**Background**

Owners of gardens up to 1,500 m² want the lawn kept short without mowing it themselves. We need a battery robotic lawn mower that works alone, returns to its dock to charge, and goes out again. Planned volume is 30,000 a year. The boundary wire and the dock already exist.

**Goals**

- Keep 1,500 m² mown.
- Mow for 70 minutes on a charge.
- Cut at least 200 mm wide.
- Let the owner set the cutting height by hand, at least from 25 to 55 mm.
- Work on slopes up to 30%.
- Sense a push of 30 N or less, from any side and anywhere along the outside, and turn away.
- Stop the blades within 2 s of the stop control being pressed, or of the mower being lifted at either end.
- Let the owner change blades and battery with hand tools, without opening the main housing.

**Constraints**

- At most 700 mm long, 550 mm wide and 300 mm high.
- At most 12.5 kg with battery, so that one person can carry it.
- 24 V electrical system.
- Lives outdoors in rain, sun and wet clippings, and is hosed down: IPX5.
- Safety to IEC 60335-2-107. A foot pushed under the edge must not reach the blades.
- The dock offers 32 V DC on a tongue 27 mm wide, 14 mm high and 60 mm long, with one contact on each side. The tongue's centre is 131 mm above the ground. Its end is tapered, and it floats sideways to centre itself. The mower drives onto it nose first.
- It must follow the signal of the boundary wire and report over the mobile network.

The designer's answer:

**What the lawn and the slope ask for**

At 0.35 m/s and a 219 mm cut, a 70 minute run sweeps about 318 m² (0.346 × 0.219 × 4,200 s). At a mean draw of 36 W it takes about 2 Ah from the pack. Charging that at 1.6 A takes at least 75 minutes, so about nine runs fit into a day. That is some 2,900 m², or nearly two passes over the lawn. A simple random path would miss about 15% of it in one day and 2% in two, which is enough on paper.

On a 30% slope an 11 kg mower needs 31 N to climb. I allow another 15 N for drag in grass. On wheels of 110 mm radius that is 46 × 0.11 / 2 = 2.5 N m per wheel, and 2.8 N m if the mass reaches 12.5 kg.

**A dry chassis under a loose shell**

One fixed body with a switched bumper at the nose has fewer parts, but it feels nothing from the side or the tail. I split the mower instead. A sealed tub and lid carry the motors, battery and boards, and an outer shell floats over them on four sprung posts. Only the chassis has to be watertight.

The posts bend on close-wound springs that together give about 9 N/mm. A magnet on each side of the shell sits over a three-axis Hall sensor that trips at 2 mm:

- A central push trips at 18 N. A push that also twists the shell needs about 22 N at the worst place.
- On a 30% slope a 1.9 kg shell drifts 5.4 / 9 = 0.6 mm, so a slope alone does not trip it.
- After 10 mm a ring under the top frame meets a tower on the lid. At full speed a 9.1 kg chassis brings 0.54 J. The springs take about 0.5 J and the stop takes the rest.

The two front posts also rise 10 mm, carrying aluminium plates away from coils on a board under the lid.

**Two driven wheels and two casters**

Four driven wheels would grip better, but two more gearmotors at 730 g each take 11 kg to 12.5 kg, which uses up the whole mass limit. Two driven wheels 386 mm apart turn the mower on the spot, and two free casters carry the nose. With the driven axle at the rear, a nose-first climb moves weight onto it.

Each gearmotor gives 3 N m continuously and 4.5 N m at peak, at 30 rpm. With the mower's whole 108 N on one wheel, 44 mm outside its bearing, the 12 mm shaft sees 28 MPa.

The shaft's flats would press a plastic wheel at about 45 MPa at peak torque. A sintered steel hub with a 24 mm hexagon spreads that to about 3 MPa. The nut clamps this hub steel on steel, so creep in the wheel cannot loosen it.

The caster rods are 10 mm steel, bent so that swivel and axle are one piece. All 108 N on one caster, 37 mm off the rod's upright leg, gives 41 MPa.

**Cutting on 36 watts**

The pack holds 21.6 V × 3 Ah = 65 Wh, and 52 Wh when worn to 80%, so 70 minutes allows a mean draw of 44 W. A rigid steel bar, 220 × 40 × 2 mm at 2,500 rpm, would also store about 20 J to put into a stone or a foot. Three thin blades that swing on a disc carry about 0.7 J each and fold back when they hit. A 50 W motor turns the disc directly, with 0.19 N m rated and 0.3 N m at peak.

The disc lies between casters and drive wheels, with the blade tips about 140 mm inside the shell at the sides and nose. A swivelling caster passes the blade guard with about 7 mm to spare, which fixes how far forward the disc can go.

**One turn of a knob for 40 mm**

The cutter motor sits in a cup that slides on two 8 mm rods. An 8 mm single-start thread would need five turns for the range. Six starts give a 48 mm lead, and 300 degrees covers 20 to 60 mm.

So steep a thread can run back under load. The cutter's weight of about 10 N puts 10 × 48 / 2π = 76 N mm on the knob, so a leaf spring drops into one of nine notches, 5 mm of height apart. That it holds isn't shown yet: the bellows pushes too, and the leaf's force must be worked out against both. Two bushes in one guide eye keep the cutter upright. The other eye is a slot that only stops it turning.

**Keeping the hose out**

Tub and lid meet on a silicone seal squeezed from 3.5 to 2.7 mm by fourteen screws. Lip seals close the three motor shafts, O-rings the knob's stem and the front posts, and a rubber bellows the moving cup. A membrane vent lets the chassis breathe.

Tub, lid and height nut are all PP-GF30. It takes up almost no water, so the rods' 132 mm spacing changes alike in all three.

**How the pieces are made**

At 30,000 a year, moulds pay for nearly every plastic piece, and each then needs draft, even walls and few slides.

- Hood, top frame, console and knob are ASA for sunlight. Skirt and bumper are PP, which takes knocks and welds.
- Cutter cup and disc are PA6-GF30 for stiffness near the motor.
- The drive flanges are die-cast aluminium, with the bearing seat bored afterwards.
- Blades, contacts, detent springs and lift plates are stamped from strip. The disc hub is turned, because its bore sets how true the disc runs.

Gearmotors, cutter motor, battery pack, bearings, lip seals, O-rings, switch, vent, aerial and connectors are bought.

**Leads that move and leads that don't**

Looms run along the tub's walls, in slotted ribs beside the cutter, and plug into the main board above the battery. The cutter's lead rises in a slot of the cup, behind a shield on the nut, and has slack for 40 mm of travel. The lid's two leads lie in loops, so the lid can be lifted before they are unplugged.

**Assembly and service**

Vent, switch, casters and drives go into the tub first. Rods, bellows and the cutter motor in its cup follow from above, then battery bridge, boards and contacts. The lid arrives with its own boards, console and posts. After it is closed come knob, disc, battery, hatch and wheels, and the shell snaps onto four balls last.

In each drive the bearing is pressed into the bare flange, and the shaft is then bonded into it, so no press force passes through the gearbox. The owner reaches the blades from below, and the battery through a hatch with four screws.

**Check against the brief**

- Size: met, about 620 × 500 × 264 mm of 700 × 550 × 300.
- Mass: met as drawn, 11 of 12.5 kg. The missing brakes, rising rear posts and grip sensor must fit into the other 1.5 kg, and so must steel rims or larger cells if tests call for them.
- Cutting width: met, 219 mm for 200. Height: range met, 20 to 60 mm for 25 to 55; that the knob's leaf spring holds it isn't shown yet.
- 70 minutes: to be tested. At an estimated mean draw of 36 W, 2 Ah cells would give 43.2 / 36 = 72 minutes when new, and fall short in heavy growth or when aged. The pack therefore has 3 Ah cells, which give 64.8 / 36 = 108 minutes when new. Worn to 80% they still hold 21.6 × 3 × 0.8 = 52 Wh, or 44 W for 70 minutes; growth that draws more than that will still fall short, and if ordinary lawns do, the pack needs larger cells. From empty they charge for at least 113 minutes.
- 1,500 m²: enough on paper if it may run day and night, which the buyer has yet to say; to be tested.
- 30% slope: torque met for a straight climb, 2.5 N m a wheel against 3 N m continuous. Grip on wet grass is to be tested, since with 60% of the weight on the drive wheels the tyres need a friction of about 0.7 (46 / 62), and more when the mower backs uphill. Wet grass rarely gives rubber over 0.4, so the tyres have cleats 7 mm deep, which bite where a shallow tread would slide, but may mark the lawn. If they don't reach 0.7, spiked steel rims must replace them. Standing still on the slope is missed. There is no mechanical brake: shorted windings hold the mower, and it creeps slowly. Left alone it could reach a road, so each wheel motor needs a spring-applied brake. Only 8 mm lie between the motor's back and the battery, and the motor's lead leaves through most of that, so motors and battery bay have to be laid out anew around a brake that is still to be chosen. Both brakes draw current all the while the mower drives, and together may take 4 W at most, half of what the worn 3 Ah pack has to spare (44 − 36 = 8 W).
- 30 N push: 18 to 22 N on level ground and about 29 N against the slope's drift, by estimate; to be tested. That leaves 1 N for the springs' scatter, so before release the controller must subtract the drift, using its tilt sensor.
- Blade stop within 2 s: estimated at 1.6 s through a relay that brakes without the controller; to be tested.
- Lift: sensed directly at the nose, missed at the tail. The rear posts don't rise, so a lift at the tail shows only as tilt and as wheels without load. This is the weakest point of the safety case; to be tested. The rear posts must rise and be sensed like the front ones, and the carrying grip, which lifts the chassis without them, needs its own sensor; both take room in the lid. Still to be worked out are a pocket for each rear post, which reaches 24 mm below the deck close to the main board's corner, a coil under it, the kind of sensor in the grip, and the leads of them all.
- Foot, the rest of IEC 60335-2-107, and IPX5: to be tested.
- Sun and wet clippings: not shown. The PP pieces outside need UV-stabilised grades, still to be chosen; clippings packed round disc and bellows are to be tested.
- 24 V system: met, six cells with 21.6 V nominal and 25.2 V full.
- Dock: the 27 mm tongue fits between two sprung contacts, 25 mm apart at 131 mm height and 43 mm behind the nose; docking itself is to be tested. Wire signal and mobile network: coils and modem are provided; to be tested.
- Blades and battery: met, both from below with a 3 mm hex key and a screwdriver, while tub and lid stay closed.

The model that follows has no wheel brakes, no rising rear posts and no sensor in the grip yet, and release waits for all of them.

design.py (build123d, millimetres) builds the pieces and their assembly, and ends with product, the parts list, where each made piece names the folder of its shop programs. Its other words: bodies: what moves as one, the first standing still; joins: how the copies of a body hold; joints: a tree, each at 0 in the pose drawn; after: joints that move first; holds_by: the pair that keeps a setting, or hand, or load; stops: copies that meet at the end of a range; loops: pins that close a linkage; couples: gears, screws, belts and cables; rolls: how it runs on the floor; springs: their two ends; cables: drawn only; order: each copy with the way it comes from, and how far; show: about six seconds of the product at work; along: threaded on before the wire is fixed; flexes: a piece that bends as the hinge; slings: cloth or cord fast to two bodies; bends: pressed aside as the other moves; yearly: how many are made in a year; spec: the ratings, loads, sizes and flows of such a product; drives: what moves each axis; unit: two parts of one bought reducer or screw. Part 1 of 4:

FILE: design.py
"""Robotic lawn mower for 1,500 m2: a sealed chassis under a floating shell. The nose points to -y, the mower's left is +x."""
import math
from functools import cache

from build123d import *


# ---------------------------------------------------------------- shell
WALL = 3.5
SEAM_GAP = 0.4  # room for two mouldings that shrink differently
SKIRT_Z, BAND_Z, SKIRT_LEAN = 51, 78, 0.09
SEAM_Y, SEAM_Z, SEAM_RISE = -86, 190, 0.089
# The skirt's lower edge in side view, where it sweeps up behind the wheels: y, z, radius
CUTAWAY = [(-480, SKIRT_Z, 0), (-2, SKIRT_Z, 70), (132, 174, 6), (230, 174, 0)]
# Lower band and wheel arch, nose to tail: plan x, y, height of the crease; on the arch also a point on its shoulder and one at its root
ARCH = [
    (0, -440, 94), (25, -440, 94), (78, -435, 95), (138, -418, 98), (191, -397, 100), (226, -376, 99), (245, -345, 92),
    (249, -300, 94), (250, -230, 97), (250, -160, 101), (250, -124, 102),
    (250, -111, 114, (232, -120, 121), (208, -130, 128)),
    (250, -98, 150, (222, -104, 155), (196, -110, 159)),
    (250, -76, 190, (212, -82, 198), (172, -88, 205)),
    (250, -38, 219, (198, -43, 232), (140, -48, 243)),
    (249, 15, 231, (188, 15, 244), (105, 10, 251)),
    (246, 65, 222, (172, 70, 247), (85, 55, 254)),
    (241, 104, 200, (160, 114, 242), (72, 85, 254)),
    (236, 130, 175, (152, 134, 230), (66, 100, 254)),
    (228, 143, 160, (136, 144, 226), (58, 107, 254)),
    (190, 162, 160, (110, 152, 226), (48, 111, 254)),
    (120, 179, 160, (75, 157, 226), (33, 114, 254)),
    (45, 186, 160, (30, 160, 226), (14, 115, 254)),
    (0, 186, 160, (0, 160, 226), (0, 115, 254)),
]
# Side panel and hood, nose to tail: panel foot x, y; shoulder x, y, depth under the seam; seam x, y; crown x, y, z; bulge; place and depth of the hood's scoop
BODY = [
    (0, -435, 0, -425, 7, 0, -424, 0, -352, 231, 3.5, 0.16, 0),
    (25, -435, 25, -425, 7, 25, -424, 20, -352, 231, 3.5, 0.16, 0),
    (77, -430, 76, -420, 7, 75, -419, 60, -346, 231, 3.5, 0.16, 0),
    (136, -413, 133, -404, 7, 132, -403, 98, -333, 232, 4, 0.16, 0),
    (188, -392, 184, -386, 7, 183, -385, 126, -317, 233, 5, 0.16, 0),
    (221, -372, 211, -367, 8, 208, -366, 146, -298, 236, 6, 0.16, 0),
    (240, -343, 226, -339, 11, 220, -337, 155, -277, 240, 6, 0.16, 0),
    (244, -305, 230, -303, 14, 222, -302, 155, -258, 243, 6, 0.16, 0.5),
    (244, -270, 230, -270, 15, 222, -270, 151, -241, 244, 6, 0.3, 2.5),
    (243, -240, 229, -240, 15, 221, -240, 147, -222, 246, 6, 0.56, 4),
    (242, -210, 228, -210, 16, 220, -210, 145, -200, 247, 6, 0.76, 5),
    (240, -175, 226, -175, 16, 219, -175, 140, -170, 250, 6, 0.78, 5),
    (237, -130, 223, -130, 17, 217, -130, 134, -125, 253, 6, 0.8, 3),
    (232, -80, 220, -80, 17, 214, -80, 129, -75, 255, 6, 0.82, 1),
    (220, -15, 208, -15, 15, 202, -15, 121, -15, 256, 5, 0.82, 0),
    (195, 50, 182, 48, 12, 177, 47, 112, 45, 254, 4, 0.8, 0),
    (155, 105, 143, 98, 10, 139, 96, 94, 80, 247, 3, 0.7, 0),
    (100, 130, 92, 122, 10, 90, 119, 66, 92, 242, 2, 0.6, 0),
    (35, 136, 31, 128, 10, 30, 125, 24, 96, 240, 2, 0.6, 0),
    (0, 136, 0, 128, 10, 0, 125, 0, 96, 240, 2, 0.6, 0),
]
PANEL_Z = 88
HOOD_LIP = [(0, 0), (0.3, 5), (1.3, 10), (3.6, 14.5)]  # inward, upward from the seam
# The hood's edge in plan, where it parts from the arches
HOOD_PLAN = [(0, -470), (60, -470), (240, -440), (275, -330), (268, -180), (236, -112), (219, -92), (211, -80), (210, -55), (202, -10),
             (182, 45), (158, 95), (143, 121), (122, 122), (102, 110), (80, 96), (30, 90), (0, 90)]
# Top frame, nose to tail: outer edge x, y, z; crest of the rail x, y, z; lower edge of the opening x, y, z
FRAME = [
    (0, -351, 232, 0, -266, 250, 0, -254, 232), (20, -351, 232, 18, -266, 250, 16, -254, 232),
    (62, -345, 232, 48, -264, 250, 43, -253, 232), (100, -332, 233, 76, -260, 250, 68, -250, 232),
    (128, -315, 234, 95, -254, 251, 84, -246, 233), (148, -295, 237, 105, -243, 253, 92, -238, 234),
    (157, -271, 241, 108, -226, 255, 94, -222, 235), (154, -248, 245, 108, -205, 257, 94, -200, 236),
    (145, -224, 247, 108, -182, 260, 94, -178, 238), (145, -186, 249, 109, -158, 262, 95, -155, 239),
    (137, -165, 252, 107, -138, 262, 93, -138, 239), (135, -140, 254, 97, -112, 263, 83, -115, 240),
    (132, -100, 256, 92, -85, 263, 78, -88, 240), (126, -50, 257, 91, -45, 264, 77, -45, 241),
    (118, 10, 257, 88, 10, 264, 74, 10, 241), (109, 70, 255, 83, 68, 263, 70, 64, 241),
    (103, 108, 250, 82, 106, 263, 69, 100, 241), (94, 135, 243, 78, 124, 262, 65, 117, 241),
    (62, 143, 241, 50, 128, 261, 44, 121, 241), (22, 146, 241, 18, 129, 261, 16, 122, 241), (0, 146, 241, 0, 129, 261, 0, 122, 241),
]
FRAME_Z, FRAME_CROWN, LUG_THICK = 212, 2.5, 3
# Lugs on the frame's foot: screw, and a point inside the frame that the lug comes from
HOOD_LUGS = [((167, -262), (140, -258)), ((148, -130), (120, -130)), ((135, -20), (110, -20)), ((121, 72), (98, 70))]
TAIL_LUGS = [((113, 135), (85, 115))]
# The skirt's flange under the hood, its opening and its screws
FLANGE_END = -105
FLANGE_OPENING = [(70, -384, 150), (150, -360, 60), (187, -328, 40), (183, -60, 0)]
HOOD_SCREWS = [(104, -386), (188, -343), (198, -240), (195, -130)]
SLOT = [(60, 112, 16), (79, 175, 0)]  # charging slot in front view: x, z, radius
SLOT_BACK = -410
BUMPER = [(-450, 101, 0), (-420, 104, 0), (-372, 113, 45), (-324, 155, 10), (-321, 190, 0), (-450, 190, 0)]  # side view
BUMPER_THICK = 2.5
# The skirt's bevel round each end of the bumper, in side view: y, z, the way out from the bumper, height
BEVEL = [(-392, 107, -79, -1), (-380, 110, -72, 1.5), (-369, 115, -60, 2.2), (-358, 123, -50, 2.2), (-344, 135, -44, 2.2), (-331, 147, -32, 2.2), (-324, 155, -16, 1.5), (-321, 161, -5, -1)]
BEVEL_WIDE, BEVEL_FADE = 12, 32
BUMPER_RIBS = [(84, 209, 138), (77, 205, 120)]  # from x, to x, height
BUMPER_PEGS = [(95, 148), (95, 114), (165, 135)]
BROW = [(55, -335, 200), (110, -313, 60), (139, -284, 30), (137, -250, 10), (108, -202, 0)]  # the frame's front, within the trim
BORDER_WIDE, BORDER_HIGH, BORDER_END = 11, 1.2, -238
TRIM = [(175, -375, 0), (175, -275, 0), (108, -173, 0), (96.5, -152, 0), (96.5, -183, 0), *reversed(BROW)]
TRIM_PEGS = [(0, -343), (45, -339), (121, -309), (146, -266), (122, -209)]
TAB = [(63, -372, 14), (74, -332, 0)]
TAB_NOSE = -381
TAB_PEG = (40, -363)
INLAY, INLAY_GAP, PEG_D, PEG_TIGHT, PEG_PLAY, PEG_SLACK = 1.8, 0.15, 3.5, 0.08, 0.1, 1
BUMP_MAGNET, MAGNET_D, MAGNET_HIGH = (97, -40), 10, 5  # one on each side

# ---------------------------------------------------------------- screws for plastics
BOSS_D, PILOT_D, CLEAR_D, PILOT_DEEP = 8.5, 3.3, 4.8, 11.5  # 4.2 x 13
SMALL_BOSS_D, SMALL_PILOT_D, SMALL_CLEAR_D, SMALL_PILOT_DEEP = 6.2, 2.3, 3.4, 9.5  # 2.9 x 9.5
EAR = 3
ROOT = 1  # radius at the roots of ribs and bosses; walls meet with half a wall's radius inside

# ---------------------------------------------------------------- chassis
CHASSIS_WALL = 3.5
TUB = [(96, -358, 30), (96, -262, 25), (130, -225, 25), (130, 128, 28)]
FRONT_FLOOR_Z, REAR_FLOOR_Z, STEP_Y = 100, 78, (-68, -52)
JOINT_Z, RIM_DEEP, RIM_WIDE = 150, 7, 7.5
GROOVE_IN, GROOVE_OUT, GROOVE_DEEP, SEAL_HIGH, SEAL_SQUEEZE = 0.5, 4.9, 4, 3.5, 0.8
LID_SCREWS = [(62, -369), (107, -281), (141, -200), (141, -120), (141, -45), (141, 75), (80, 139)]
DECK_Z, DOME_Z = 161, 210
DOME = [(108, -252, 62), (108, 30, 15), (65, 52, 12), (65, 119, 15)]
GRIP_HALF, GRIP_Y = 62, (162, 176)
VENT, SWITCH, PANEL, SWITCH_GASKET = (70, -95), (70, 92), 2, (0.8, 0.6)  # the gasket free, and as squeezed
PIPE_HOLE, LEAD_HOLE, CABLE_X, CABLE_Z, CABLE_RIBS = 6, 8, 120.5, 132, (-190, -150, -90)
CARRIER_SCREW, CARRIER_Y, CONTACT_SCREW, CONTACT_LEAD = (44, 124), -377, (25, 131), (33, 134)
CARRIER_HALF, CARRIER_Z, CARRIER_RIBS = 104, (105, 152), (53, 66)
TERMINAL_THICK, TERMINAL_WIDE, TERMINAL_LEG, TERMINAL_BARREL = 0.8, 5.5, 11, 3.4  # a right-angle ring terminal for M3

# ---------------------------------------------------------------- drive wheels
AXLE_Y, WHEEL_R, WHEEL_X, WHEEL_HALF = 13, 110, 193, 17
TREAD_R, RIM_R, LUGS, SPOKES, SPOKE_TURN = 103, 100, 13, 5, 30
WHEEL_WALL = 4
POCKET = [(42, -10, 6), (82, -29, 7), (89, 0, 50), (82, 29, 7), (42, 10, 6)]
WINDOW = [(69, -9, 3), (91, -13, 5), (91, 13, 5), (69, 9, 3)]
HUB_FLATS, HUB_LONG, HUB_PLAY, SHAFT_D, SHAFT_FLATS = 24, 16, 0.15, 12, 10
HUB_FLOOR, HUB_NOSE_D, HUB_NOSE, STUD_D, STUD_HOLE, STUD_LONG = 2, 14, 3, 6, 6.4, 15
PAD_X, PAD_BORE, FLANGE_RING, FLANGE_THICK, FLANGE_SCREW = 142, 48.2, 50, 4, (28, 17)
GEAR_D, GEAR_LONG, MOTOR_LONG, GEAR_SCREW_R, GEAR_RATIO = 42, 52, 46, 18, 100
OUTLET = (12, 5.6)  # the boss that the motor's lead leaves by
GASKET, GASKET_ROOM, GASKET_BORE, GASKET_LAND = 1.3, 1, 30, 23
SEAT_D, SEAT_END = 24, 16  # takes a 6901 bearing and a 12 x 24 x 5 lip seal
BOND_PLAY = 0.022  # the shaft is 12 f6 in the bearing, which leaves room for the retaining compound

# ---------------------------------------------------------------- casters
CASTER_X, SWIVEL_Y, TRAIL, CASTER_R, CASTER_HALF = 156, -311, 28, 46, 24
CASTER_HOLE_R, CASTER_HOLE_D, CASTER_HUB = 27, 14, 17
ROD_D, ROD_BEND, ROD_TOP, ROD_KNEE, ROD_SIDE, ROD_END = 10, 15, 157, 102, 37, 23
OUTRIGGER_RIBS = (36, -18)  # from the swivel; both meet the tub where its side is flat
BUSH_D, BUSH_LONG, BUSH_FLANGE, SWIVEL_Z = 14, 10, 1.5, 121

# ---------------------------------------------------------------- cutter, drawn at a height of 40
CUTTER_Y, CUT_Z, CUT_TRAVEL = -192, 40, 20
BLADE_LONG, BLADE_WIDE, BLADE_THICK, BLADE_EYE, BLADE_HOLE, BLADE_BEVEL, BLADE_R = 35, 18, 0.6, 9.5, 6.3, 20, 84
SHOULDER_D, SHOULDER_HIGH, RELIEF_D, RELIEF = 6, 1.5, 3.1, 1
DISC_R, DISC_HUB_Z, HUB_SCREW_R = 95, 48, 12.5
HUB_D, HUB_FLANGE, HUB_BOSS_D, HUB_HIGH, HUB_PILOT_D, HUB_PILOT, HUB_EDGE, CUTTER_SHAFT_D, SET_SCREW_Z = 36, 7, 18, 15, 14, 3, 0.4, 8, 11
HUB_SEAT, HUB_DRILL, HUB_UNREAMED, END_HOLE = 2, 7.8, 0.3, 4.5  # the floor that the shaft's end is screwed onto
GUARD_R, GUARD_SCREW_R = 115, 30
CUP_Z, MOTOR_Z, CUP_TOP, CUP_R, CUP_WALL, CUP_EAR_R = 70, 73.5, 166, 36, 3, 40.5
CUTTER_MOTOR_D, CUTTER_MOTOR_LONG, CUTTER_SCREW_R, CUTTER_GASKET_D = 52, 50, 19, 47
MOTOR_PILOT_D, MOTOR_PILOT, CUTTER_SEAL = 20, 2.5, (16, 5)
CUTTER_LEAD_D, CUTTER_LEAD_R, CUTTER_LEAD_Z, SHIELD_Z = 5.5, 34.9, 102, 124
COLLAR_R, COLLAR_Z, RING_SCREW_R, BELLOWS_WALL, BEAD = 51, 120, 63, 1.4, 0.35
GUIDE_D, GUIDE_X, GUIDE_Z, GUIDE_LONG, GUIDE_SEAT, GUIDE_EYE, GUIDE_BUSH = 8, 66, 106, 100, 10, 37, (10, 6)
LEAD, STARTS, THREAD_ROOT, THREAD_CREST, SLEEVE_Z, SLEEVE_TOP, NUT_HIGH = 48, 6, 26, 29, 146, 199, 9
ODD_CREST = 27.5  # one ridge is lower, and only it passes the nut's key: the sleeve starts one way only
KNOB_SWING = CUT_TRAVEL / LEAD * 360
CLICKS, CLICK_R, STEM_D, STEM_TOP = 9, 28, 16, 243
STOP_R, STOP_HALF = (15, 22), 9  # the lug that ends the knob's turn: radii, half its angle
NOTCH_R, NOTCH_DEEP, LEAF_PRESS, LEAF_HOLES = 2, 1, 0.8, (4.5, 13.5)
# Bent strips: thickness, width, inside radius, flat lengths, bends
LEAF = (0.6, 10, 1.2, (41.5, 2.6, 2), (45, -90))
CONTACT = (0.5, 12, 1, (12, 16, 4), (72, 45))
CONTACT_HOLE, CONTACT_STOP, STRIP_HOLE_D = 6, (15.6, 8), 3.2

# ---------------------------------------------------------------- console
CONSOLE = [(81, -240, 25), (85, -150, 30), (51, -88, 40), (48, 111, 10)]
CONSOLE_TOP = [(-260, 228, 0), (-90, 253, 350), (130, 254.5, 0)]  # side view
CONSOLE_WALL, CONSOLE_SCREWS, DRAIN_GAP = 2.5, [(89, -175), (53.5, 92)], 1
WELL_Z, WELL_FLOOR, WELL_TOP = 226.5, [(50, -230, 12), (56, -180, 20), (30, -140, 10)], [(56, -234, 14), (72, -168, 22), (35, -98, 10)]
STRIP = [(71, -152, 0), (82, -160, 0), (82, -150, 20), (48.5, -88, 40), (45, 54, 0), (38.5, 54, 0), (38.5, -90, 40)]
STRIP_PEGS, STRIP_PEG_D = [(60, -121), (41, -10)], 2.5
LAMPS, LAMP_Y = (-24, -8, 8, 24), -38
LABEL_HALF, LABEL_Y, LABEL_DEEP, KEY_RIM = 35, (-48, 6), 0.4, 6  # the sunk fields round the lamps and on the keys
KNOB_R, KNOB_TOP, KNURLS, KNURL_ROWS, KNURL_PITCH = 30, 254, 48, 5, 3.8
CAP_LEG_X, CAP_LEGS = 24, [(1, 8), (-1, 6)]  # side and width: unequal, so that the pointer goes on one way only
CAP_NOTCH = (5, 0.7)  # in the knob's rim: it clears the cap's gate and takes the blade that lifts the cap
ROCKER_HALF, ROCKER_Y, ROCKER_TOP, ROCKER_SWING = 36, (12, 56, 105), (254.5, 257.5), 15
PIVOT_Y, PIVOT_Z, PIN_D, CAM_R, ROCKER_FOOT_Z, KEY_SCREW, KEY_MAGNET_Y = 62, 247, 4, 22, 238, (18, 72), 23
KEY_WALL, KEY_RELIEF = 2.2, 0.5  # the stop button's notch clears the root of the start key's tongue by the relief
MAGNET_LIP, MAGNET_ROLL = 1, 1.2  # staked over the key's magnet, so wide and so thick, and the edge of the holder that gives the plastic

# ---------------------------------------------------------------- shell posts, heights from the deck
LIFT_POST, REAR_POST, POST_SCREW = (62, -303), (89, 78), 25
POST_POCKET_D, POST_POCKET_DEEP, LIFT, POST_SWING = 29, 21, 10, 18
CAP_R, CAP_HIGH, PLUNGER_D, PLATE_THICK = 15, 10, 13, 1
# The bending springs are wound close, with 5 free coils: 9 N/mm together, net of the shell's weight, and 0.5 J over the travel
COIL_Z, COIL_D, COIL_WIRE, COIL_PITCH, COIL_TURNS, COIL_GRIP, SPIGOT, SPIGOT_TURNS = 11, 16, 2.5, 2.52, 13, 0.7, 10, 4
COIL_R, COIL_LONG = (COIL_D - COIL_WIRE) / 2, COIL_TURNS * COIL_PITCH + COIL_WIRE
HOLD_D, HOLD_WIRE, HOLD_LONG, HOLD_FREE = 21, 1.4, 25, 29
PLATE_HALF, PLATE_WIDE, PLATE_TAB, PLATE_BARB, PLATE_HOLE = 8.5, 18, (5, 2), (0.25, 1.5), 3
BALL_Z, BALL_D, SOCKET_SCREW, SOCKET_DROP, SOCKET_WALL, SOCKET_LIP = 62, 12, 17, 4.5, 2.6, 0.6
POST_ARM = BALL_Z - COIL_Z - COIL_LONG / 2
# The shell's travel ends where a ring under the top frame meets a tower on the lid; true heights
TOWER, TOWER_D, TOWER_DRAFT, TOWER_TOP, TOWER_RING_Z = (0, LIFT_POST[1]), 28, 1.5, 228, 214

# ---------------------------------------------------------------- battery and boards
BATTERY, BATTERY_PLUG, PAD_THICK, PAD_FREE = (72, 62, 41), (31.5, 8), 2.8, 4
HATCH, HATCH_SCREW, HATCH_GROOVE, HATCH_SEAL = (108, 98, 4), (45, 40), (1.5, 5.5, 2.4), (2.6, 3)
BRIDGE_Z, BRIDGE_HALF, BRIDGE_FOOT_Z, BRIDGE_SCREW, BRIDGE_WALL, BRIDGE_LEAN, BRIDGE_LEG = 134, 78, 94, (22, 45), 2.5, 3.5, 31
BOARD_THICK, BOARD_CORNER = 1.6, 3
# x0, x1, y0, y1, height of the underside, screws
MAIN_BOARD = (-84, 84, -46, 62, 144, [(-70, -14), (70, -14), (-70, 40), (70, 40)])
FRONT_BOARD = (-82, 82, -340, -286, 130, [(-34, -293), (34, -293), (-34, -333), (34, -333)])
CONSOLE_BOARD = (-34, 100, -50, 29, 196, [(-27, -18), (48, 20), (72, -43)])
RADIO_BOARD = (-100, -42, -72, 6, 194, [(-92, -62), (-48, 0)])
AERIAL, AERIAL_AT, AERIAL_SCREW, AERIAL_SOCKET = (90, 18, 0.8), (0, -122, 194), 40, (-55, -65)
HANGING = ("console", "radio")
# JST headers with their plugs: length, width, height of the header, height in all
VH_PITCH, VH_PIN_HOLE = 3.96, 1.7
XH, PH = (22.4, 5.8, 7, 9.8), (17.9, 4.5, 6, 8)
VH = {poles: (poles * VH_PITCH, 8.5, 9.4, 16.5) for poles in (2, 3, 8)}
# Plugs of each kind: sizes, and for each copy its board, reference, x, y
PLUGS = {
    "Battery plug": (VH[3], [("main", "J1", 24, 55)]),
    "Power plug": (VH[2], [("main", "J2", -28, 55)]),
    "Motor plug": (XH, [("main", "J3", 52, -40), ("main", "J4", -52, -40)]),
    "Cutter plug": (VH[8], [("main", "J5", 0, -39)]),
    "Signal plug": (PH, [("main", "J6", 58, 55), ("main", "J7", -58, 55), ("main", "J8", 0, 55), ("front", "J1", 0, -293), ("console", "J1", 30, -10), ("radio", "J1", -78, 0)]),
}
BOARDS = {"main": MAIN_BOARD, "front": FRONT_BOARD, "console": CONSOLE_BOARD, "radio": RADIO_BOARD}


# ================================================================ shapes that several pieces use
UP = Vector(0, 0, 1)


def slope(degrees):
    return math.tan(math.radians(degrees))


def polar(radius, degrees, about=(0, 0)):
    return about[0] + radius * math.cos(math.radians(degrees)), about[1] + radius * math.sin(math.radians(degrees))


def both(places):
    """The places on the left, and their mirror images on the right."""
    return [(side * x, *rest) for x, *rest in places for side in ((1, -1) if x else (1,))]


def whole(half):
    """A symmetric outline from its +x half, nose to tail."""
    return [*half, *[(-x, *rest) for x, *rest in reversed(half) if x]]


def outline(corners, inset=0.0, z=0.0):
    """A counter-clockwise polygon (x, y, corner radius) at height z, drawn in by inset."""
    edges, ends, n = [], [], len(corners)
    for k, (x, y, *radius) in enumerate(corners):
        here = Vector(x, y, z)
        before, after = (here - Vector(*corners[k - 1][:2], z)).normalized(), (Vector(*corners[(k + 1) % n][:2], z) - here).normalized()
        left = UP.cross(before) + UP.cross(after)
        here += left * (inset / (1 + before.dot(after)))
        turn = math.atan2(before.cross(after).Z, before.dot(after))
        if radius and radius[0]:
            r = max(radius[0] - math.copysign(1, turn) * inset, 0.3)
            reach = r * math.tan(abs(turn) / 2)
            middle = here + (after - before).normalized() * (r / math.cos(turn / 2) - r)
            ends.append((here - before * reach, middle, here + after * reach))
        else:
            ends.append((here,))
    for k, corner in enumerate(ends):
        if len(corner) == 3:
            edges.append(Edge.make_three_point_arc(*corner))
        edges.append(Edge.make_line(corner[-1], ends[(k + 1) % n][0]))
    return Wire(edges)


def oblong(x0, x1, y0, y1, radius=0):
    return [(x0, y0, radius), (x1, y0, radius), (x1, y1, radius), (x0, y1, radius)]


def prism(corners, z0, z1, draft=0.0, inset=0.0):
    """The outline at z0, drawn to z1, where it is smaller by the draft."""
    if not draft:
        return Solid.extrude(Face(outline(corners, inset, z0)), (0, 0, z1 - z0))
    return Solid.make_loft([outline(corners, inset, z0), outline(corners, inset + abs(z1 - z0) * slope(draft), z1)], ruled=True)


def across(corners, x0, x1, inset=0.0):
    """A side view (y, z, corner radius), drawn from x0 to x1."""
    return Plane.YZ * prism(corners, x0, x1, inset=inset)


def brick(x0, x1, y0, y1, z0, z1):
    return Solid.make_box(abs(x1 - x0), abs(y1 - y0), abs(z1 - z0), Plane((min(x0, x1), min(y0, y1), min(z0, z1))))


def spun(profile, x=0, y=0):
    """A profile (radius, z) turned about the upright through x, y."""
    return Solid.revolve(Face(Wire.make_polygon([(x + r, y, z) for r, z in profile])), 360, Axis((x, y, 0), UP))


def peg(x, y, z0, z1, d, draft=0.0):
    """Round, d across at z0, and smaller by the draft at z1."""
    return spun([(0, z0), (d / 2, z0), (d / 2 - abs(z1 - z0) * slope(draft), z1), (0, z1)], x, y)


def bosses(places, tip, root, d=BOSS_D):
    return [peg(x, y, tip, root, d, -0.75) for x, y in places]


def pilots(places, mouth, bottom, d=PILOT_D):
    return [peg(x, y, mouth, bottom, d, 0.6) for x, y in places]


def holes(places, z0, z1, d=CLEAR_D):
    return [peg(x, y, z0, z1, d) for x, y in places]


def circle_of(radius, count, first=0.0, about=(0, 0)):
    return [polar(radius, first + 360 * k / count, about) for k in range(count)]


def strap(a, b, z0, z1, wide):
    """A flat tongue from a to b in plan, round at b."""
    length, turn = math.dist(a, b), math.degrees(math.atan2(b[1] - a[1], b[0] - a[0]))
    end = length + wide / 2
    return Pos(*a) * Rot(0, 0, turn) * prism([(0, -wide / 2, 0), (end, -wide / 2, wide / 2 - 0.5), (end, wide / 2, wide / 2 - 0.5), (0, wide / 2, 0)], z0, z1)


def height(solid, x, y):
    """Where the upright through x, y leaves the solid."""
    return max(point.Z for point, _ in solid.find_intersection_points(Axis((x, y, 0), UP)))


def rib(a, b, z0, z1, thick=1.8):
    """A drafted rib from a to b in plan; z1 is its free edge."""
    length, turn = math.dist(a, b), math.degrees(math.atan2(b[1] - a[1], b[0] - a[0]))
    return Pos(*a) * Rot(0, 0, turn) * prism(oblong(0, length, -thick / 2, thick / 2), z0, z1, 0.5)


def sector(r0, r1, a0, a1, z0, z1, about=(0, 0)):
    return prism([polar(r, a, about) for r, a in ((r0, a0), (r1, a0), (r1, a1), (r0, a1))], z0, z1, 0.5)


def edges_at(shape, z):
    """The edges that lie level at this height."""
    return shape.edges().filter_by(lambda edge: all(abs((edge @ t).Z - z) < 1e-4 for t in (0, 0.5, 1)))


def blended(solid, z, radius):
    """The solid with its edges at this height rounded."""
    return solid.fillet(radius, edges_at(solid, z))


def pleated(line, thick):
    """A thin wall along a line (radius, z), with round folds, turned about z."""
    points = [Vector(*p) for p in line]
    ways = [(b - a).normalized() for a, b in zip(points, points[1:])]
    sides = [[], []]
    for k, p in enumerate(points):
        before, after = ways[max(k - 1, 0)], ways[min(k, len(ways) - 1)]
        turn = before.cross(after).Z
        for side, way in zip(sides, (-1, 1)):
            q = p + UP.cross(before + after) * (way * thick / 2 / (1 + before.dot(after)))
            side.append((q.X, q.Y, 0 if abs(turn) < 1e-6 else 0.6 + thick * (turn * way < 0)))
    return Solid.revolve(Plane.XZ * Face(outline(sides[0] + sides[1][::-1])), 360, Axis.Z)


def bent(thick, wide, radius, flats, bends):
    """A strip that starts along +x on z = 0; a positive bend folds it up."""
    here, heading, edges = Vector(0, -wide / 2, 0), 0, []

    def up(degrees):
        return Vector(-math.sin(math.radians(degrees)), 0, math.cos(math.radians(degrees)))

    edges.append(Edge.make_line(here, here + UP * thick))
    for flat, bend in zip(flats, (*bends, 0)):
        end = here + up(heading - 90) * flat
        edges += [Edge.make_line(here + up(heading) * t, end + up(heading) * t) for t in (0, thick)]
        here = end
        if bend:
            reach = radius + thick if bend > 0 else -radius
            centre = here + up(heading) * reach
            edges += [Edge.make_three_point_arc(*(centre - up(heading + bend * k / 2) * (reach - t) for k in range(3))) for t in (0, thick)]
            heading += bend
            here = centre - up(heading) * reach
    edges.append(Edge.make_line(here, here + up(heading) * thick))
    return Solid.extrude(Face(Wire(edges)), (0, wide, 0))


def tube(outer, inner, z0, z1):
    return spun([(inner / 2, z0), (outer / 2, z0), (outer / 2, z1), (inner / 2, z1)])


# ---------------------------------------------------------------- flowing skins: rings of control points on the +x half, lofted in bands
def half_ring(points, side=1):
    count = len(points)
    return Edge.make_bspline([(side * p.X, p.Y, p.Z) for p in points], [0] * 3 + list(range(count - 2)) + [count - 3] * 3, 3)


def along(ring, k):
    if k < 2 or k > len(ring) - 3:
        return Vector(1 if k < 2 else -1, 0, 0)
    return ((ring[k + 1] - ring[k]).normalized() + (ring[k] - ring[k - 1]).normalized()).normalized()


def drawn_in(ring, inward, z=None, rise=0.0):
    """The ring moved inward in plan, and raised or laid flat at z."""
    return [Vector(p.X, p.Y, p.Z + rise if z is None else z) + UP.cross(along(ring, k)).normalized() * inward for k, p in enumerate(ring)]


def shrunk(ring, scale, y, z):
    return [Vector(p.X * scale, y + (p.Y - y) * scale, z) for p in ring]


def arched(first, middle, last, steps=4):
    """Rings on the parabolas through three rings."""
    return [[a * (1 - t) * (1 - 2 * t) + b * 4 * t * (1 - t) + c * t * (2 * t - 1) for a, b, c in zip(first, middle, last)] for t in (k / steps for k in range(steps + 1))]


def sunk(bands, depth):
    """The bands moved into the material by depth, with mitred creases."""
    def normal(band, i, k):
        return along(band[i], k).cross(band[min(i + 1, len(band) - 1)][k] - band[max(i - 1, 0)][k]).normalized()

    def moved(b, i, k):
        one = other = normal(bands[b], i, k)
        if i == 0 and b > 0:
            other = normal(bands[b - 1], len(bands[b - 1]) - 1, k)
        if i == len(bands[b]) - 1 and b < len(bands) - 1:
            other = normal(bands[b + 1], 0, k)
        return bands[b][i][k] - (one + other) * (depth / (1 + one.dot(other)))

    return [[[moved(b, i, k) for k in range(len(ring))] for i, ring in enumerate(band)] for b, band in enumerate(bands)]


def coved(bands, radius):
    """The bands with a round of this radius in each crease."""
    def cut_back(crease, near, far):
        ways = [((a - p).normalized(), (b - p).normalized()) for p, a, b in zip(crease, near, far)]
        return [p + a * (radius / slope(a.get_angle(b) / 2)) for p, (a, b) in zip(crease, ways)]

    out = [bands[0]]
    for before, after in zip(bands, bands[1:]):
        near, far = before[(len(before) - 1) // 2], after[len(after) // 2]
        start, end = cut_back(after[0], near, far), cut_back(after[0], far, near)
        out[-1:] = [[*out[-1][:-1], start], [start, [(a + b) / 4 + p / 2 for a, p, b in zip(start, after[0], end)], end], [end, *after[1:]]]
    return out


def skin(bands, caps=True):
    """The solid within the bands; the first and the last ring are flat, or the bands close on themselves."""
    faces = []
    for band in bands:
        for side in (1, -1):
            edges = [half_ring(ring, side) for ring in band]
            faces += [Face.make_surface_from_curves(*edges)] if len(band) == 2 else Shell.make_loft([Wire([e]) for e in edges]).faces()
    if caps:
        faces += [Face(Wire([half_ring(ring, 1), half_ring(ring, -1)])) for ring in (bands[0][0], bands[-1][-1])]
    solid = Solid(Shell(faces))
    return solid if solid.volume > 0 else Solid(solid.wrapped.Reversed())


def closed(bands, low, high, y, scale=0.3):
    """The solid under the bands: down to a flat foot at low, and closed by a small flat crown at high."""
    foot, top = bands[0][0], bands[-1][-1]
    return skin([[drawn_in(foot, -0.02 * (foot[0].Z - low), low), foot], *bands, [top, shrunk(top, scale, y, high)]])


# ================================================================ shell
def seam_z(y):
    return SEAM_Z + SEAM_RISE * (y - SEAM_Y)


def over_seam(lift, y0=-500, y1=260):
    return across([(y0, seam_z(y0) + lift), (y1, seam_z(y1) + lift), (y1, 320), (y0, 320)], -320, 320)


@cache
def arch_body(depth=0.0):
    """The lower band that runs round the mower, the two wheel arches and the tail."""
    band = [Vector(x, y, BAND_Z) for x, y, *_ in ARCH]
    inward = [q - p for p, q in zip(band, drawn_in(band, 1))]
    crease = [p + way * SKIRT_LEAN * (row[2] - BAND_Z) + UP * (row[2] - BAND_Z) for p, way, row in zip(band, inward, ARCH)]
    shoulder = [Vector(row[3]) if len(row) > 3 else p + way * 13 + UP * 8 for p, way, row in zip(crease, inward, ARCH)]
    root = [Vector(row[4]) if len(row) > 3 else p + way * 28 + UP * 16 for p, way, row in zip(crease, inward, ARCH)]
    bands = sunk([[drawn_in(band, -0.7, SKIRT_Z - 10), band], [band, crease], arched(crease, shoulder, root, 6)], depth)
    foot, top = drawn_in(bands[0][0], 0, SKIRT_Z - 10 - depth), bands[-1][-1]
    return skin([[foot, bands[0][1]], *bands[1:], [top, shrunk(top, 0.2, 0, 235 - depth)]])


def panel_rings():
    foot = [Vector(row[0], row[1], PANEL_Z) for row in BODY]
    shoulder = [Vector(row[2], row[3], seam_z(row[3]) - row[4]) for row in BODY]
    seam = [Vector(row[5], row[6], seam_z(row[6]) - 1.5) for row in BODY]
    return foot, shoulder, seam


@cache
def hood_body(depth=0.0):
    """Side panels, shoulder and the hood's dome with the scoop on each flank."""
    foot, shoulder, seam = panel_rings()
    lip = [drawn_in(seam, inward, rise=rise) for inward, rise in HOOD_LIP]
    crown = [Vector(*row[7:10]) for row in BODY]

    def dome(k, t, scoop=0.0):
        chord = crown[k] - lip[-1][k]
        return lip[-1][k] + chord * t + along(seam, k).cross(chord).normalized() * (BODY[k][10] * 4 * t * (1 - t) - scoop * BODY[k][12])

    def dome_ring(place, scoop=0.0):
        return [dome(k, place(row[11]), scoop) for k, row in enumerate(BODY)]

    flank = [lip[-1], dome_ring(lambda t: (t - 0.1) / 2, 0.5), dome_ring(lambda t: t - 0.1, 1)]
    top = [dome_ring(lambda t, k=k: t + (1.12 - t) * k / 3) for k in range(4)]
    bands = sunk([[foot, shoulder], [shoulder, seam], lip, flank, [flank[-1], top[0]], top], depth)
    return closed(bands, PANEL_Z - 20 - depth, 258 - depth, -100)


@cache
def shell_body(depth=0.0):
    return arch_body(depth) + hood_body(depth)


def frame_rings():
    edge, crest, lip = ([Vector(*row[k:k + 3]) for row in FRAME] for k in (0, 3, 6))
    crown = [(a + b) / 2 + UP * FRAME_CROWN for a, b in zip(edge, crest)]
    return [[drawn_in(edge, -0.5, FRAME_Z), edge], arched(edge, crown, crest), [crest, lip]]


@cache
def frame_hole():
    edge = frame_rings()[0][1]
    return skin([[drawn_in(edge, -0.9, FRAME_Z - 8), drawn_in(edge, -0.2, 275)]])


def hood_zone(gap=0.0):
    plan = [Vector(x, y, 0) for x, y in HOOD_PLAN]
    return skin([[drawn_in(plan, 2 - gap, 150), drawn_in(plan, -2 - gap, 290)]]) & over_seam(0)


def under_skirt():
    return across([(CUTAWAY[0][0], 0), (CUTAWAY[-1][0], 0), *reversed(CUTAWAY)], -320, 320)


def facing_front(corners, y0, y1, draft=0.0, inset=0.0):
    """A front view (x, z, corner radius), drawn from y0 to y1."""
    return Plane.XZ * prism(corners, -y0, -y1, draft, inset)


def slot(wider=0.0, back=SLOT_BACK):
    return facing_front(whole(SLOT), -445, back, 1.5, -wider)


def bumper_pegs(tight=False):
    """The holes in the skirt's nose, or the tapered pegs that are welded into them."""
    places = [(x, z, -nose_y(x, z)) for x, z in both(BUMPER_PEGS)]
    return [Plane.XZ * (peg(x, z, nose + 3, nose - WALL - 3, PEG_D + PEG_TIGHT + 6 * slope(0.6), 0.6) if tight else peg(x, z, 460, nose - WALL - 3, PEG_D)) for x, z, nose in places]


def nose_y(x, z):
    return min(point.Y for point, _ in hood_body().find_intersection_points(Axis((x, 0, z), (0, 1, 0))))


def lug_bosses(lugs):
    """Bosses under the skin that the frame's lugs are screwed to."""
    return [bosses([p], FRAME_Z + LUG_THICK, 275)[0] - pilots([p], FRAME_Z, height(shell_body(), *p) - 5)[0] for p in both([screw for screw, _ in lugs])]


@cache
def skirt_room():
    """All that lies within and under the skirt."""
    under, top = seam_z(FLANGE_END) - WALL, 300
    flange = across([(-500, seam_z(-500) - WALL), (FLANGE_END, under), (FLANGE_END + 10, top), (-500, top)], -320, 320)
    flange -= prism(whole(FLANGE_OPENING), 150, top + 5, 3.5, -1)
    pads = [peg(x, y, seam_z(y) - WALL - 1, seam_z(y), 11, -2) for x, y in both(HOOD_SCREWS)]
    return (shell_body(WALL) - flange.fuse(*pads)).cut(*lug_bosses(TAIL_LUGS)) + under_skirt()


def bumper_bevel():
    """Rises from the bumper's left end, and fades into the side panel."""
    def on_panel(y, z, turn, out, lift):
        y, z = polar(out, turn, (y, z))
        return max(point.X for point, _ in hood_body().find_intersection_points(Axis((0, y, z), (1, 0, 0)))) + lift, y, z

    return Solid.make_loft([Wire.make_polygon([on_panel(y, z, turn, out, lift) for out, lift in ((-4, -1.5), (BEVEL_WIDE, high), (BEVEL_FADE, -1.5), (BEVEL_WIDE, -5))]) for y, z, turn, high in BEVEL])


@cache
def skirt_blank():
    with BuildPart() as part:
        add(bumper_bevel())
        mirror(about=Plane.YZ)
        add(shell_body())
        add([hood_zone(SEAM_GAP), slot(BUMPER_THICK + 0.3, -400)], mode=Mode.SUBTRACT)
        add([frame_hole(), *holes(both(HOOD_SCREWS), 150, 200)], mode=Mode.SUBTRACT)
    return part.part


def make_skirt():
    with BuildPart() as part:
        add(skirt_blank())
        add(skirt_room(), mode=Mode.SUBTRACT)
        add(bumper_pegs(), mode=Mode.SUBTRACT)
    return part.part


@cache
def hood_room():
    """The room under the hood, less its bosses."""
    rim = [bosses([p], seam_z(p[1]) - 2, 275)[0] - pilots([p], seam_z(p[1]) - 3, height(shell_body(), *p) - 6)[0] for p in both(HOOD_SCREWS)]
    return shell_body(WALL).cut(*rim, *lug_bosses(HOOD_LUGS))


def hood_cuts():
    return [frame_hole(), *holes(both([TAB_PEG]), 205, 240, PEG_D)]


def make_hood():
    with BuildPart() as part:
        add(shell_body())
        add(hood_zone(), mode=Mode.INTERSECT)
        add(hood_cuts(), mode=Mode.SUBTRACT)
        add(hood_room(), mode=Mode.SUBTRACT)
    return part.part


@cache
def frame_body(depth=0.0):
    """All that lies under the frame's top."""
    bands = sunk(frame_rings(), depth)
    return closed(bands, FRAME_Z - 20 - depth, 225 - depth, -70)


def frame_inside():
    bands = sunk(frame_rings(), WALL)
    return coved([[drawn_in(bands[0][0], 0, FRAME_Z), bands[0][1]], bands[1][::2], bands[2]], WALL / 2)


def socket_screws():
    return [(x, y + way * SOCKET_SCREW) for x, y in both([LIFT_POST, REAR_POST]) for way in (1, -1)]


def magnet_seat(x, y, low, top):
    """The bore that a magnet goes into from below, with its face at low; the stem above it is hollow."""
    r, shoulder = MAGNET_D / 2 + 0.1, low + MAGNET_HIGH
    return spun([(0, DOME_Z), (r + 0.1, DOME_Z), (r, shoulder), (r - 0.5, shoulder), (r - 0.9, top), (0, top)], x, y)


def frame_border():
    """The raised border that runs round the brow, next to the trim."""
    plan = whole(BROW)
    band = prism(plan, 225, 265, 1.5, 0.6) - prism(plan, 270, 220, 1.5, BORDER_WIDE) - across([(BORDER_END + 2, 215), (-150, 215), (-150, 275), (BORDER_END - 2, 275)], -160, 160)
    return (band & frame_body(-BORDER_HIGH)) - frame_body(WALL / 2)


def tower_ring():
    """Its lower edge meets the tower when the posts have bent through their whole swing."""
    swing = math.radians(POST_SWING)
    low = TOWER_RING_Z - POST_ARM * (1 - math.cos(swing))
    bore = TOWER_D / 2 - (low - DECK_Z) * slope(TOWER_DRAFT) + POST_ARM * math.sin(swing)
    return spun([(bore, TOWER_RING_Z), (bore + 1.9, TOWER_RING_Z), (bore + 2.35, 265), (bore - 0.45, 265)], *TOWER)


@cache
def frame_fittings():
    """The border; and bosses for the post sockets and the collision magnets, the stop ring and the lugs."""
    tip, inner = DECK_Z + BALL_Z - SOCKET_DROP + EAR, frame_body(WALL / 2)
    stems = [bosses([p], tip, 275)[0] - pilots([p], tip - 1, min(height(frame_body(), *p) - 3.5, tip + 36))[0] for p in socket_screws()]
    holders = [bosses([p], DOME_Z + 3, 275, MAGNET_D + 4)[0] - magnet_seat(*p, DOME_Z + 3, 257) for p in both([BUMP_MAGNET])]
    lugs = [strap((side * a[0], a[1]), (side * b[0], b[1]), FRAME_Z, FRAME_Z + LUG_THICK, 13) - peg(side * b[0], b[1], 200, 220, CLEAR_D) for b, a in HOOD_LUGS + TAIL_LUGS for side in (1, -1)]
    return (Compound([*stems, *holders, tower_ring()]) & frame_body(WALL * 0.75)).solids() + (Compound(lugs) - inner).solids() + frame_border().solids()


def trim_holes():
    """The middle peg places the trim; the others have room for its shrinkage."""
    return [peg(x, y, 222, 270, PEG_D + (PEG_SLACK if x else 0)) for x, y in both(TRIM_PEGS)]


def make_top_frame():
    outside, inside = frame_rings(), frame_inside()
    with BuildPart() as part:
        add(skin([*outside, [outside[-1][-1], inside[-1][-1]], *inside, [inside[0][0], outside[0][0]]], caps=False))
        add(frame_fittings())
        add(trim_holes(), mode=Mode.SUBTRACT)
    return part.part


def inlay_pegs(under, places):
    """Tapered pegs that place an inlay while its glue sets."""
    return [peg(x, y, height(under, x, y) + 3, height(under, x, y) - WALL - 2.5, PEG_D - PEG_PLAY + 6 * slope(0.6), 0.6) for x, y in places]


@cache
def trim_sides():
    """The grey trim's blank, and what lies under it."""
    edge = frame_rings()[0][1]
    zone = prism(whole(TRIM), 220, 275, 3, -1.2) & skin([[drawn_in(edge, 0.6, 215), drawn_in(edge, 0.6, 280)]])
    return frame_body(-INLAY - INLAY_GAP) & zone, frame_body(-INLAY_GAP).cut(*inlay_pegs(frame_body(), both(TRIM_PEGS)))


@cache
def tab_sides():
    zone = prism([(0, TAB_NOSE, 280), *whole(TAB)], 200, 250) - frame_hole()
    return hood_body(-INLAY - INLAY_GAP) & zone, hood_body(-INLAY_GAP).cut(*inlay_pegs(hood_body(), both([TAB_PEG])))


@cache
def bumper_ribs():
    bars = [facing_front(oblong(*sorted((side * x0, side * x1)), z - 2.2, z + 2.2), -335, -450, 0.6) for x0, x1, z in BUMPER_RIBS for side in (1, -1)]
    return (Compound(bars) & hood_body(-BUMPER_THICK - INLAY_GAP - 1.2)).solids()


@cache
def bumper_sides():
    blank = (hood_body(-BUMPER_THICK - INLAY_GAP) & (across(BUMPER, -260, 260) - over_seam(-2.5))).fuse(*bumper_ribs()) - slot(0, SLOT_BACK + 5)
    return blank, hood_body(-INLAY_GAP).cut(slot(BUMPER_THICK), *bumper_pegs(tight=True))


def overlay(blank, under):
    with BuildPart() as part:
        add(blank)
        add(under, mode=Mode.SUBTRACT)
    return part.part


def make_trim():
    return overlay(*trim_sides())


def make_nose_tab():
    return overlay(*tab_sides())


def make_bumper():
    return overlay(*bumper_sides())


# ================================================================ chassis
CUTTER = (0, CUTTER_Y)
SIDES = [Location(Plane((side * PAD_X, AXLE_Y, WHEEL_R), (0, side, 0), (side, 0, 0))) for side in (1, -1)]
FLANGE_SCREWS = [(a * FLANGE_SCREW[0], b * FLANGE_SCREW[1]) for a in (1, -1) for b in (1, -1)]
RING_SCREWS = circle_of(RING_SCREW_R, 6, 30, CUTTER)
GUIDES = both([(GUIDE_X, CUTTER_Y)])
BRIDGE_SCREWS = both([(BRIDGE_SCREW[0], AXLE_Y + way * BRIDGE_SCREW[1]) for way in (1, -1)])
HATCH_SCREWS = both([(HATCH_SCREW[0], AXLE_Y + way * HATCH_SCREW[1]) for way in (1, -1)])
BAY = oblong(-BATTERY[0] / 2 - 0.4, BATTERY[0] / 2 + 0.4, AXLE_Y - BATTERY[1] / 2 - 0.4, AXLE_Y + BATTERY[1] / 2 + 0.4, 0.6)
POST_SCREWS = [(x, y + way * POST_SCREW) for x, y in both([LIFT_POST, REAR_POST]) for way in (1, -1)]
AERIAL_SCREWS = both([(AERIAL_SCREW, AERIAL_AT[1])])
FRONT_INSIDE, REAR_INSIDE, ROOF_Z = FRONT_FLOOR_Z + CHASSIS_WALL, REAR_FLOOR_Z + CHASSIS_WALL, DOME_Z - CHASSIS_WALL
RING_Z = COLLAR_Z + BELLOWS_WALL
# The crown of a detent leaf's nose, from the leaf's fixed end and its underside
NOSE_X = LEAF[3][0] + (2 * LEAF[2] + LEAF[0] + LEAF[3][1]) * math.sqrt(0.5)
NOSE_Z = (LEAF[2] + LEAF[0]) * (2 - math.sqrt(0.5)) + (LEAF[3][1] - LEAF[2]) * math.sqrt(0.5)
KNOB_LEAF_Z = SLEEVE_TOP - NOTCH_DEEP - LEAF_PRESS + NOSE_Z
ROCKER_LEAF_Z = PIVOT_Z - CAM_R + NOTCH_DEEP + LEAF_PRESS - NOSE_Z

KNOB_LEAF_SCREWS = [(NOSE_X - x, CUTTER_Y + CLICK_R) for x in LEAF_HOLES]
ROCKER_LEAF_SCREWS = [(0, PIVOT_Y + NOSE_X - x) for x in LEAF_HOLES]


def tub_body(depth=0.0):
    side = [(-400, FRONT_FLOOR_Z, 0), (STEP_Y[0], FRONT_FLOOR_Z, 12), (STEP_Y[1], REAR_FLOOR_Z, 12), (170, REAR_FLOOR_Z, 0), (170, 200, 0), (-400, 200, 0)]
    body = prism(whole(TUB), JOINT_Z, REAR_FLOOR_Z - 5, 1.5, depth) & across(side, -200, 200, depth)
    floor = [e for e in body.edges() if e.bounding_box().max.Z < FRONT_FLOOR_Z + 5 and not (abs(e.center().X) < 1 and -100 < e.center().Y < 0)]
    return body.fillet(4.5 - depth, floor)


def outrigger(side):
    """The ribbed boss outside the sealed room that a caster swivels in; the ribs rise clear of the rod's swing."""
    wall, x = TUB[0][0] - 14, side * CASTER_X
    deck = [(wall + 2, SWIVEL_Y - 41, 0), (CASTER_X + 12, SWIVEL_Y - 9, 9), (CASTER_X + 12, SWIVEL_Y + 9, 9), (wall + 2, SWIVEL_Y + 41, 0)]
    deck = [(side * a, b, r) for a, b, r in deck][::side]
    swing = spun([(0, FRONT_FLOOR_Z), (69, FRONT_FLOOR_Z), (28, SWIVEL_Z + 2), (0, SWIVEL_Z + 2)], x, SWIVEL_Y)
    ribs = [rib((side * (wall + 4), SWIVEL_Y + spread), (x - side * 3, SWIVEL_Y + math.copysign(6, spread)), JOINT_Z - 1, FRONT_FLOOR_Z + 5, 3.4) - swing for spread in OUTRIGGER_RIBS]
    return prism(deck, JOINT_Z - EAR, JOINT_Z), peg(x, SWIVEL_Y, JOINT_Z, SWIVEL_Z, BUSH_D + 6.6, 0.5), ribs


def make_tub():
    plan, front, rear = whole(TUB), FRONT_INSIDE - 1, REAR_INSIDE - 1
    with BuildPart() as part:
        add(tub_body())
        add(Solid.make_loft([outline(plan, inset, z) for inset, z in ((-RIM_WIDE, JOINT_Z), (0.2 - RIM_WIDE, JOINT_Z - RIM_DEEP + 0.5), (1, JOINT_Z - RIM_DEEP))], ruled=True))
        for side in (1, -1):
            deck, boss, ribs = outrigger(side)
            add(deck)
            add([boss, *ribs])
            fillet(part.edges(Select.NEW).filter_by(lambda edge: edge.length > 3.5), ROOT)
        add([side * peg(0, 0, 0, -15, FLANGE_RING + 6.4, -0.5) for side in SIDES])
        fillet(part.edges(Select.NEW), CHASSIS_WALL / 2)
        add(tub_body(CHASSIS_WALL), mode=Mode.SUBTRACT)
        # lid screws, drive pads and the contact carrier's bosses
        add(bosses(both(LID_SCREWS), JOINT_Z - 14, JOINT_Z))
        add([side * pad for side in SIDES for pad in (*bosses(FLANGE_SCREWS, 0, -15), *[rib((x * 0.75, y * 0.75), (x, y), -15, 0, 4) for x, y in FLANGE_SCREWS])])
        add([Plane.XZ * stem for stem in bosses(both([CARRIER_SCREW]), -CARRIER_Y, -TUB[0][1] - 2)])
        # the cutter's collar, its guide rods, the battery's bay and the boards
        add([peg(*CUTTER, COLLAR_Z, front, 2 * COLLAR_R + 6.4, -1), *bosses(RING_SCREWS, RING_Z, front), *bosses(GUIDES, GUIDE_Z + GUIDE_SEAT, front, 13)])
        fillet(part.edges(Select.NEW), CHASSIS_WALL / 2)
        add([*bosses(BRIDGE_SCREWS, BRIDGE_FOOT_Z, rear), *bosses(FRONT_BOARD[5], FRONT_BOARD[4], front, SMALL_BOSS_D)])
        add([prism(BAY, rear, rear + 12, 0.5, -2.6), *bosses(HATCH_SCREWS, REAR_FLOOR_Z + PILOT_DEEP + 2.5, rear)])
        # ribs across the floor
        add([rib((-half, y), (half, y), front, front + 12, 2.4) for half, y in ((93, -312), (93, -272), (127, -120))])
        add([rib((side * 53, CUTTER_Y + way * 12), (side * 127, CUTTER_Y + way * 22), front, front + 12, 2.4) for side in (1, -1) for way in (1, -1)])
        add([rib((-126, y), (126, y), rear, rear + 14, 2.4) for y in (72, 110)])
        add([rib((x, y0), (x, y1), floor, floor + 10, 2.4) for x, y0, y1, floor in both([(30, 72, 125, rear), (100, 72, 125, rear), (18, -355, -272, front), (30, -120, -72, front), (100, -226, -72, front)])])
        # ribs on the walls; the front ones are slotted, and hold the leads clear of the cutter
        wall = TUB[-1][0] - 2.5
        add([rib((side * (wall - 9.5), y), (side * wall, y), rear, JOINT_Z - 6, 2.4) for side in (1, -1) for y in (-36, 58, 92)])
        add([rib((side * (wall - 13), y), (side * wall, y), front, JOINT_Z - 6, 2.4) - Pos(side * CABLE_X, y) * prism(oblong(-2.1, 2.1, -3, 3), CABLE_Z, JOINT_Z, -0.5)
             for side in (1, -1) for y in CABLE_RIBS])
        add(prism(plan, JOINT_Z, JOINT_Z - GROOVE_DEEP, 1, -GROOVE_OUT) - prism(plan, JOINT_Z + 1, JOINT_Z - GROOVE_DEEP - 1, -1, -GROOVE_IN), mode=Mode.SUBTRACT)
        add([*pilots(both(LID_SCREWS), JOINT_Z, JOINT_Z - PILOT_DEEP), *pilots(RING_SCREWS, RING_Z, FRONT_INSIDE), *pilots(BRIDGE_SCREWS, BRIDGE_FOOT_Z, BRIDGE_FOOT_Z - PILOT_DEEP),
             *pilots(FRONT_BOARD[5], FRONT_BOARD[4], FRONT_BOARD[4] - 12, SMALL_PILOT_D), *pilots(FRONT_BOARD[5], FRONT_FLOOR_Z, FRONT_BOARD[4] - 14.5),
             *pilots(HATCH_SCREWS, REAR_FLOOR_Z, REAR_FLOOR_Z + PILOT_DEEP), prism(BAY, REAR_FLOOR_Z, rear + 13, -0.5), peg(*CUTTER, FRONT_FLOOR_Z, COLLAR_Z, 2 * COLLAR_R - 0.3, -0.5)], mode=Mode.SUBTRACT)
        add([side * hole for side in SIDES for hole in (peg(0, 0, 0, -20, PAD_BORE + 0.3, 0.5), *pilots(FLANGE_SCREWS, 0, -PILOT_DEEP))], mode=Mode.SUBTRACT)
        add([Plane.XZ * hole for hole in (*pilots(both([CARRIER_SCREW]), -CARRIER_Y, -TUB[0][1]), *holes(both([CONTACT_LEAD]), -TUB[0][1], -TUB[0][1] - 5, LEAD_HOLE))], mode=Mode.SUBTRACT)
        seat, mouth = GUIDE_D / 2 - 0.04, GUIDE_Z + GUIDE_SEAT
        add([spun([(0, FRONT_INSIDE), (2.9, FRONT_INSIDE), (3, GUIDE_Z), (seat, GUIDE_Z), (seat, mouth - 0.6), (seat + 0.5, mouth), (0, mouth)], *p) for p in GUIDES], mode=Mode.SUBTRACT)
        add([spun([(0, SWIVEL_Z), (BUSH_D / 2, SWIVEL_Z), (BUSH_D / 2, SWIVEL_Z + BUSH_LONG), (BUSH_D / 2 - 0.3, (SWIVEL_Z + JOINT_Z) / 2), (BUSH_D / 2, JOINT_Z - BUSH_LONG), (BUSH_D / 2, JOINT_Z), (0, JOINT_Z)], *p)
             for p in both([(CASTER_X, SWIVEL_Y)])], mode=Mode.SUBTRACT)
        # the floor is thinned to the panel that vent and switch snap into: a 12 hole, and a 19.2 x 12.9 cut-out
        add([peg(*VENT, FRONT_FLOOR_Z, FRONT_INSIDE, 12), peg(*VENT, FRONT_FLOOR_Z + PANEL, FRONT_INSIDE, 17, -30), Pos(*SWITCH) * prism(oblong(-9.6, 9.6, -6.45, 6.45), REAR_FLOOR_Z, REAR_INSIDE),
             Pos(*SWITCH) * prism(oblong(-13, 13, -9, 9, 2), REAR_FLOOR_Z + PANEL, REAR_INSIDE, -30)], mode=Mode.SUBTRACT)
    return part.part


def make_battery_hatch():
    """Closes the bay from below and carries the battery on its ribs; its screws lie outside the seal."""
    (long, wide, thick), (inner, outer, deep) = HATCH, HATCH_GROOVE
    plan, under = oblong(-long / 2, long / 2, AXLE_Y - wide / 2, AXLE_Y + wide / 2, 8), REAR_FLOOR_Z - thick
    with BuildPart() as part:
        add(prism(plan, REAR_FLOOR_Z, under - 4, 2))
        add(prism(plan, under, under - 4, -2, 3), mode=Mode.SUBTRACT)
        add([rib((x, AXLE_Y - 29), (x, AXLE_Y + 29), REAR_FLOOR_Z - 1, REAR_INSIDE, 2.4) for x in (-30, -10, 10, 30)])
        add(prism(BAY, REAR_FLOOR_Z, REAR_FLOOR_Z - deep, inset=-outer) - prism(BAY, REAR_FLOOR_Z, REAR_FLOOR_Z - deep, inset=-inner), mode=Mode.SUBTRACT)
        add(holes(HATCH_SCREWS, under, REAR_FLOOR_Z), mode=Mode.SUBTRACT)
    return part.part


def make_hatch_seal():
    (inner, outer, deep), (wide, high) = HATCH_GROOVE, HATCH_SEAL
    floor = REAR_FLOOR_Z - deep
    with BuildPart() as part:
        add(prism(BAY, floor, floor + high, inset=-(inner + outer + wide) / 2))
        add(prism(BAY, floor, floor + high, inset=-(inner + outer - wide) / 2), mode=Mode.SUBTRACT)
    return part.part


def make_lid_seal():
    floor = JOINT_Z - GROOVE_DEEP
    with BuildPart() as part:
        add(prism(whole(TUB), floor, floor + SEAL_HIGH, inset=0.4 - GROOVE_OUT))
        add(prism(whole(TUB), floor, floor + SEAL_HIGH, inset=-0.4 - GROOVE_IN), mode=Mode.SUBTRACT)
    return part.part


def rocker_stop():
    """Where the stop button's rear edge comes down: y, z."""
    reach, drop, turn = ROCKER_Y[2] - PIVOT_Y, PIVOT_Z - ROCKER_FOOT_Z, math.radians(ROCKER_SWING)
    return PIVOT_Y + reach * math.cos(turn) - drop * math.sin(turn), PIVOT_Z - reach * math.sin(turn) - drop * math.cos(turn)


def lid_room():
    """The room under deck, dome and tower."""
    wall, under = CHASSIS_WALL, DECK_Z - CHASSIS_WALL
    with BuildPart() as part:
        add(blended(prism(whole(TUB), JOINT_Z, under, 3, wall), under, wall / 2))
        add([blended(prism(whole(DOME), under, ROOF_Z, 2, wall - 0.12), ROOF_Z, wall / 2), blended(peg(*TOWER, under - 1, TOWER_TOP - 3, TOWER_D - 6, TOWER_DRAFT), TOWER_TOP - 3, wall / 2)])
        fillet(max(part.faces().filter_by(Plane.XY).filter_by_position(Axis.Z, under - 0.1, under + 0.1), key=lambda face: face.area).inner_wires().edges(), 1.5 * wall)
    return part.part
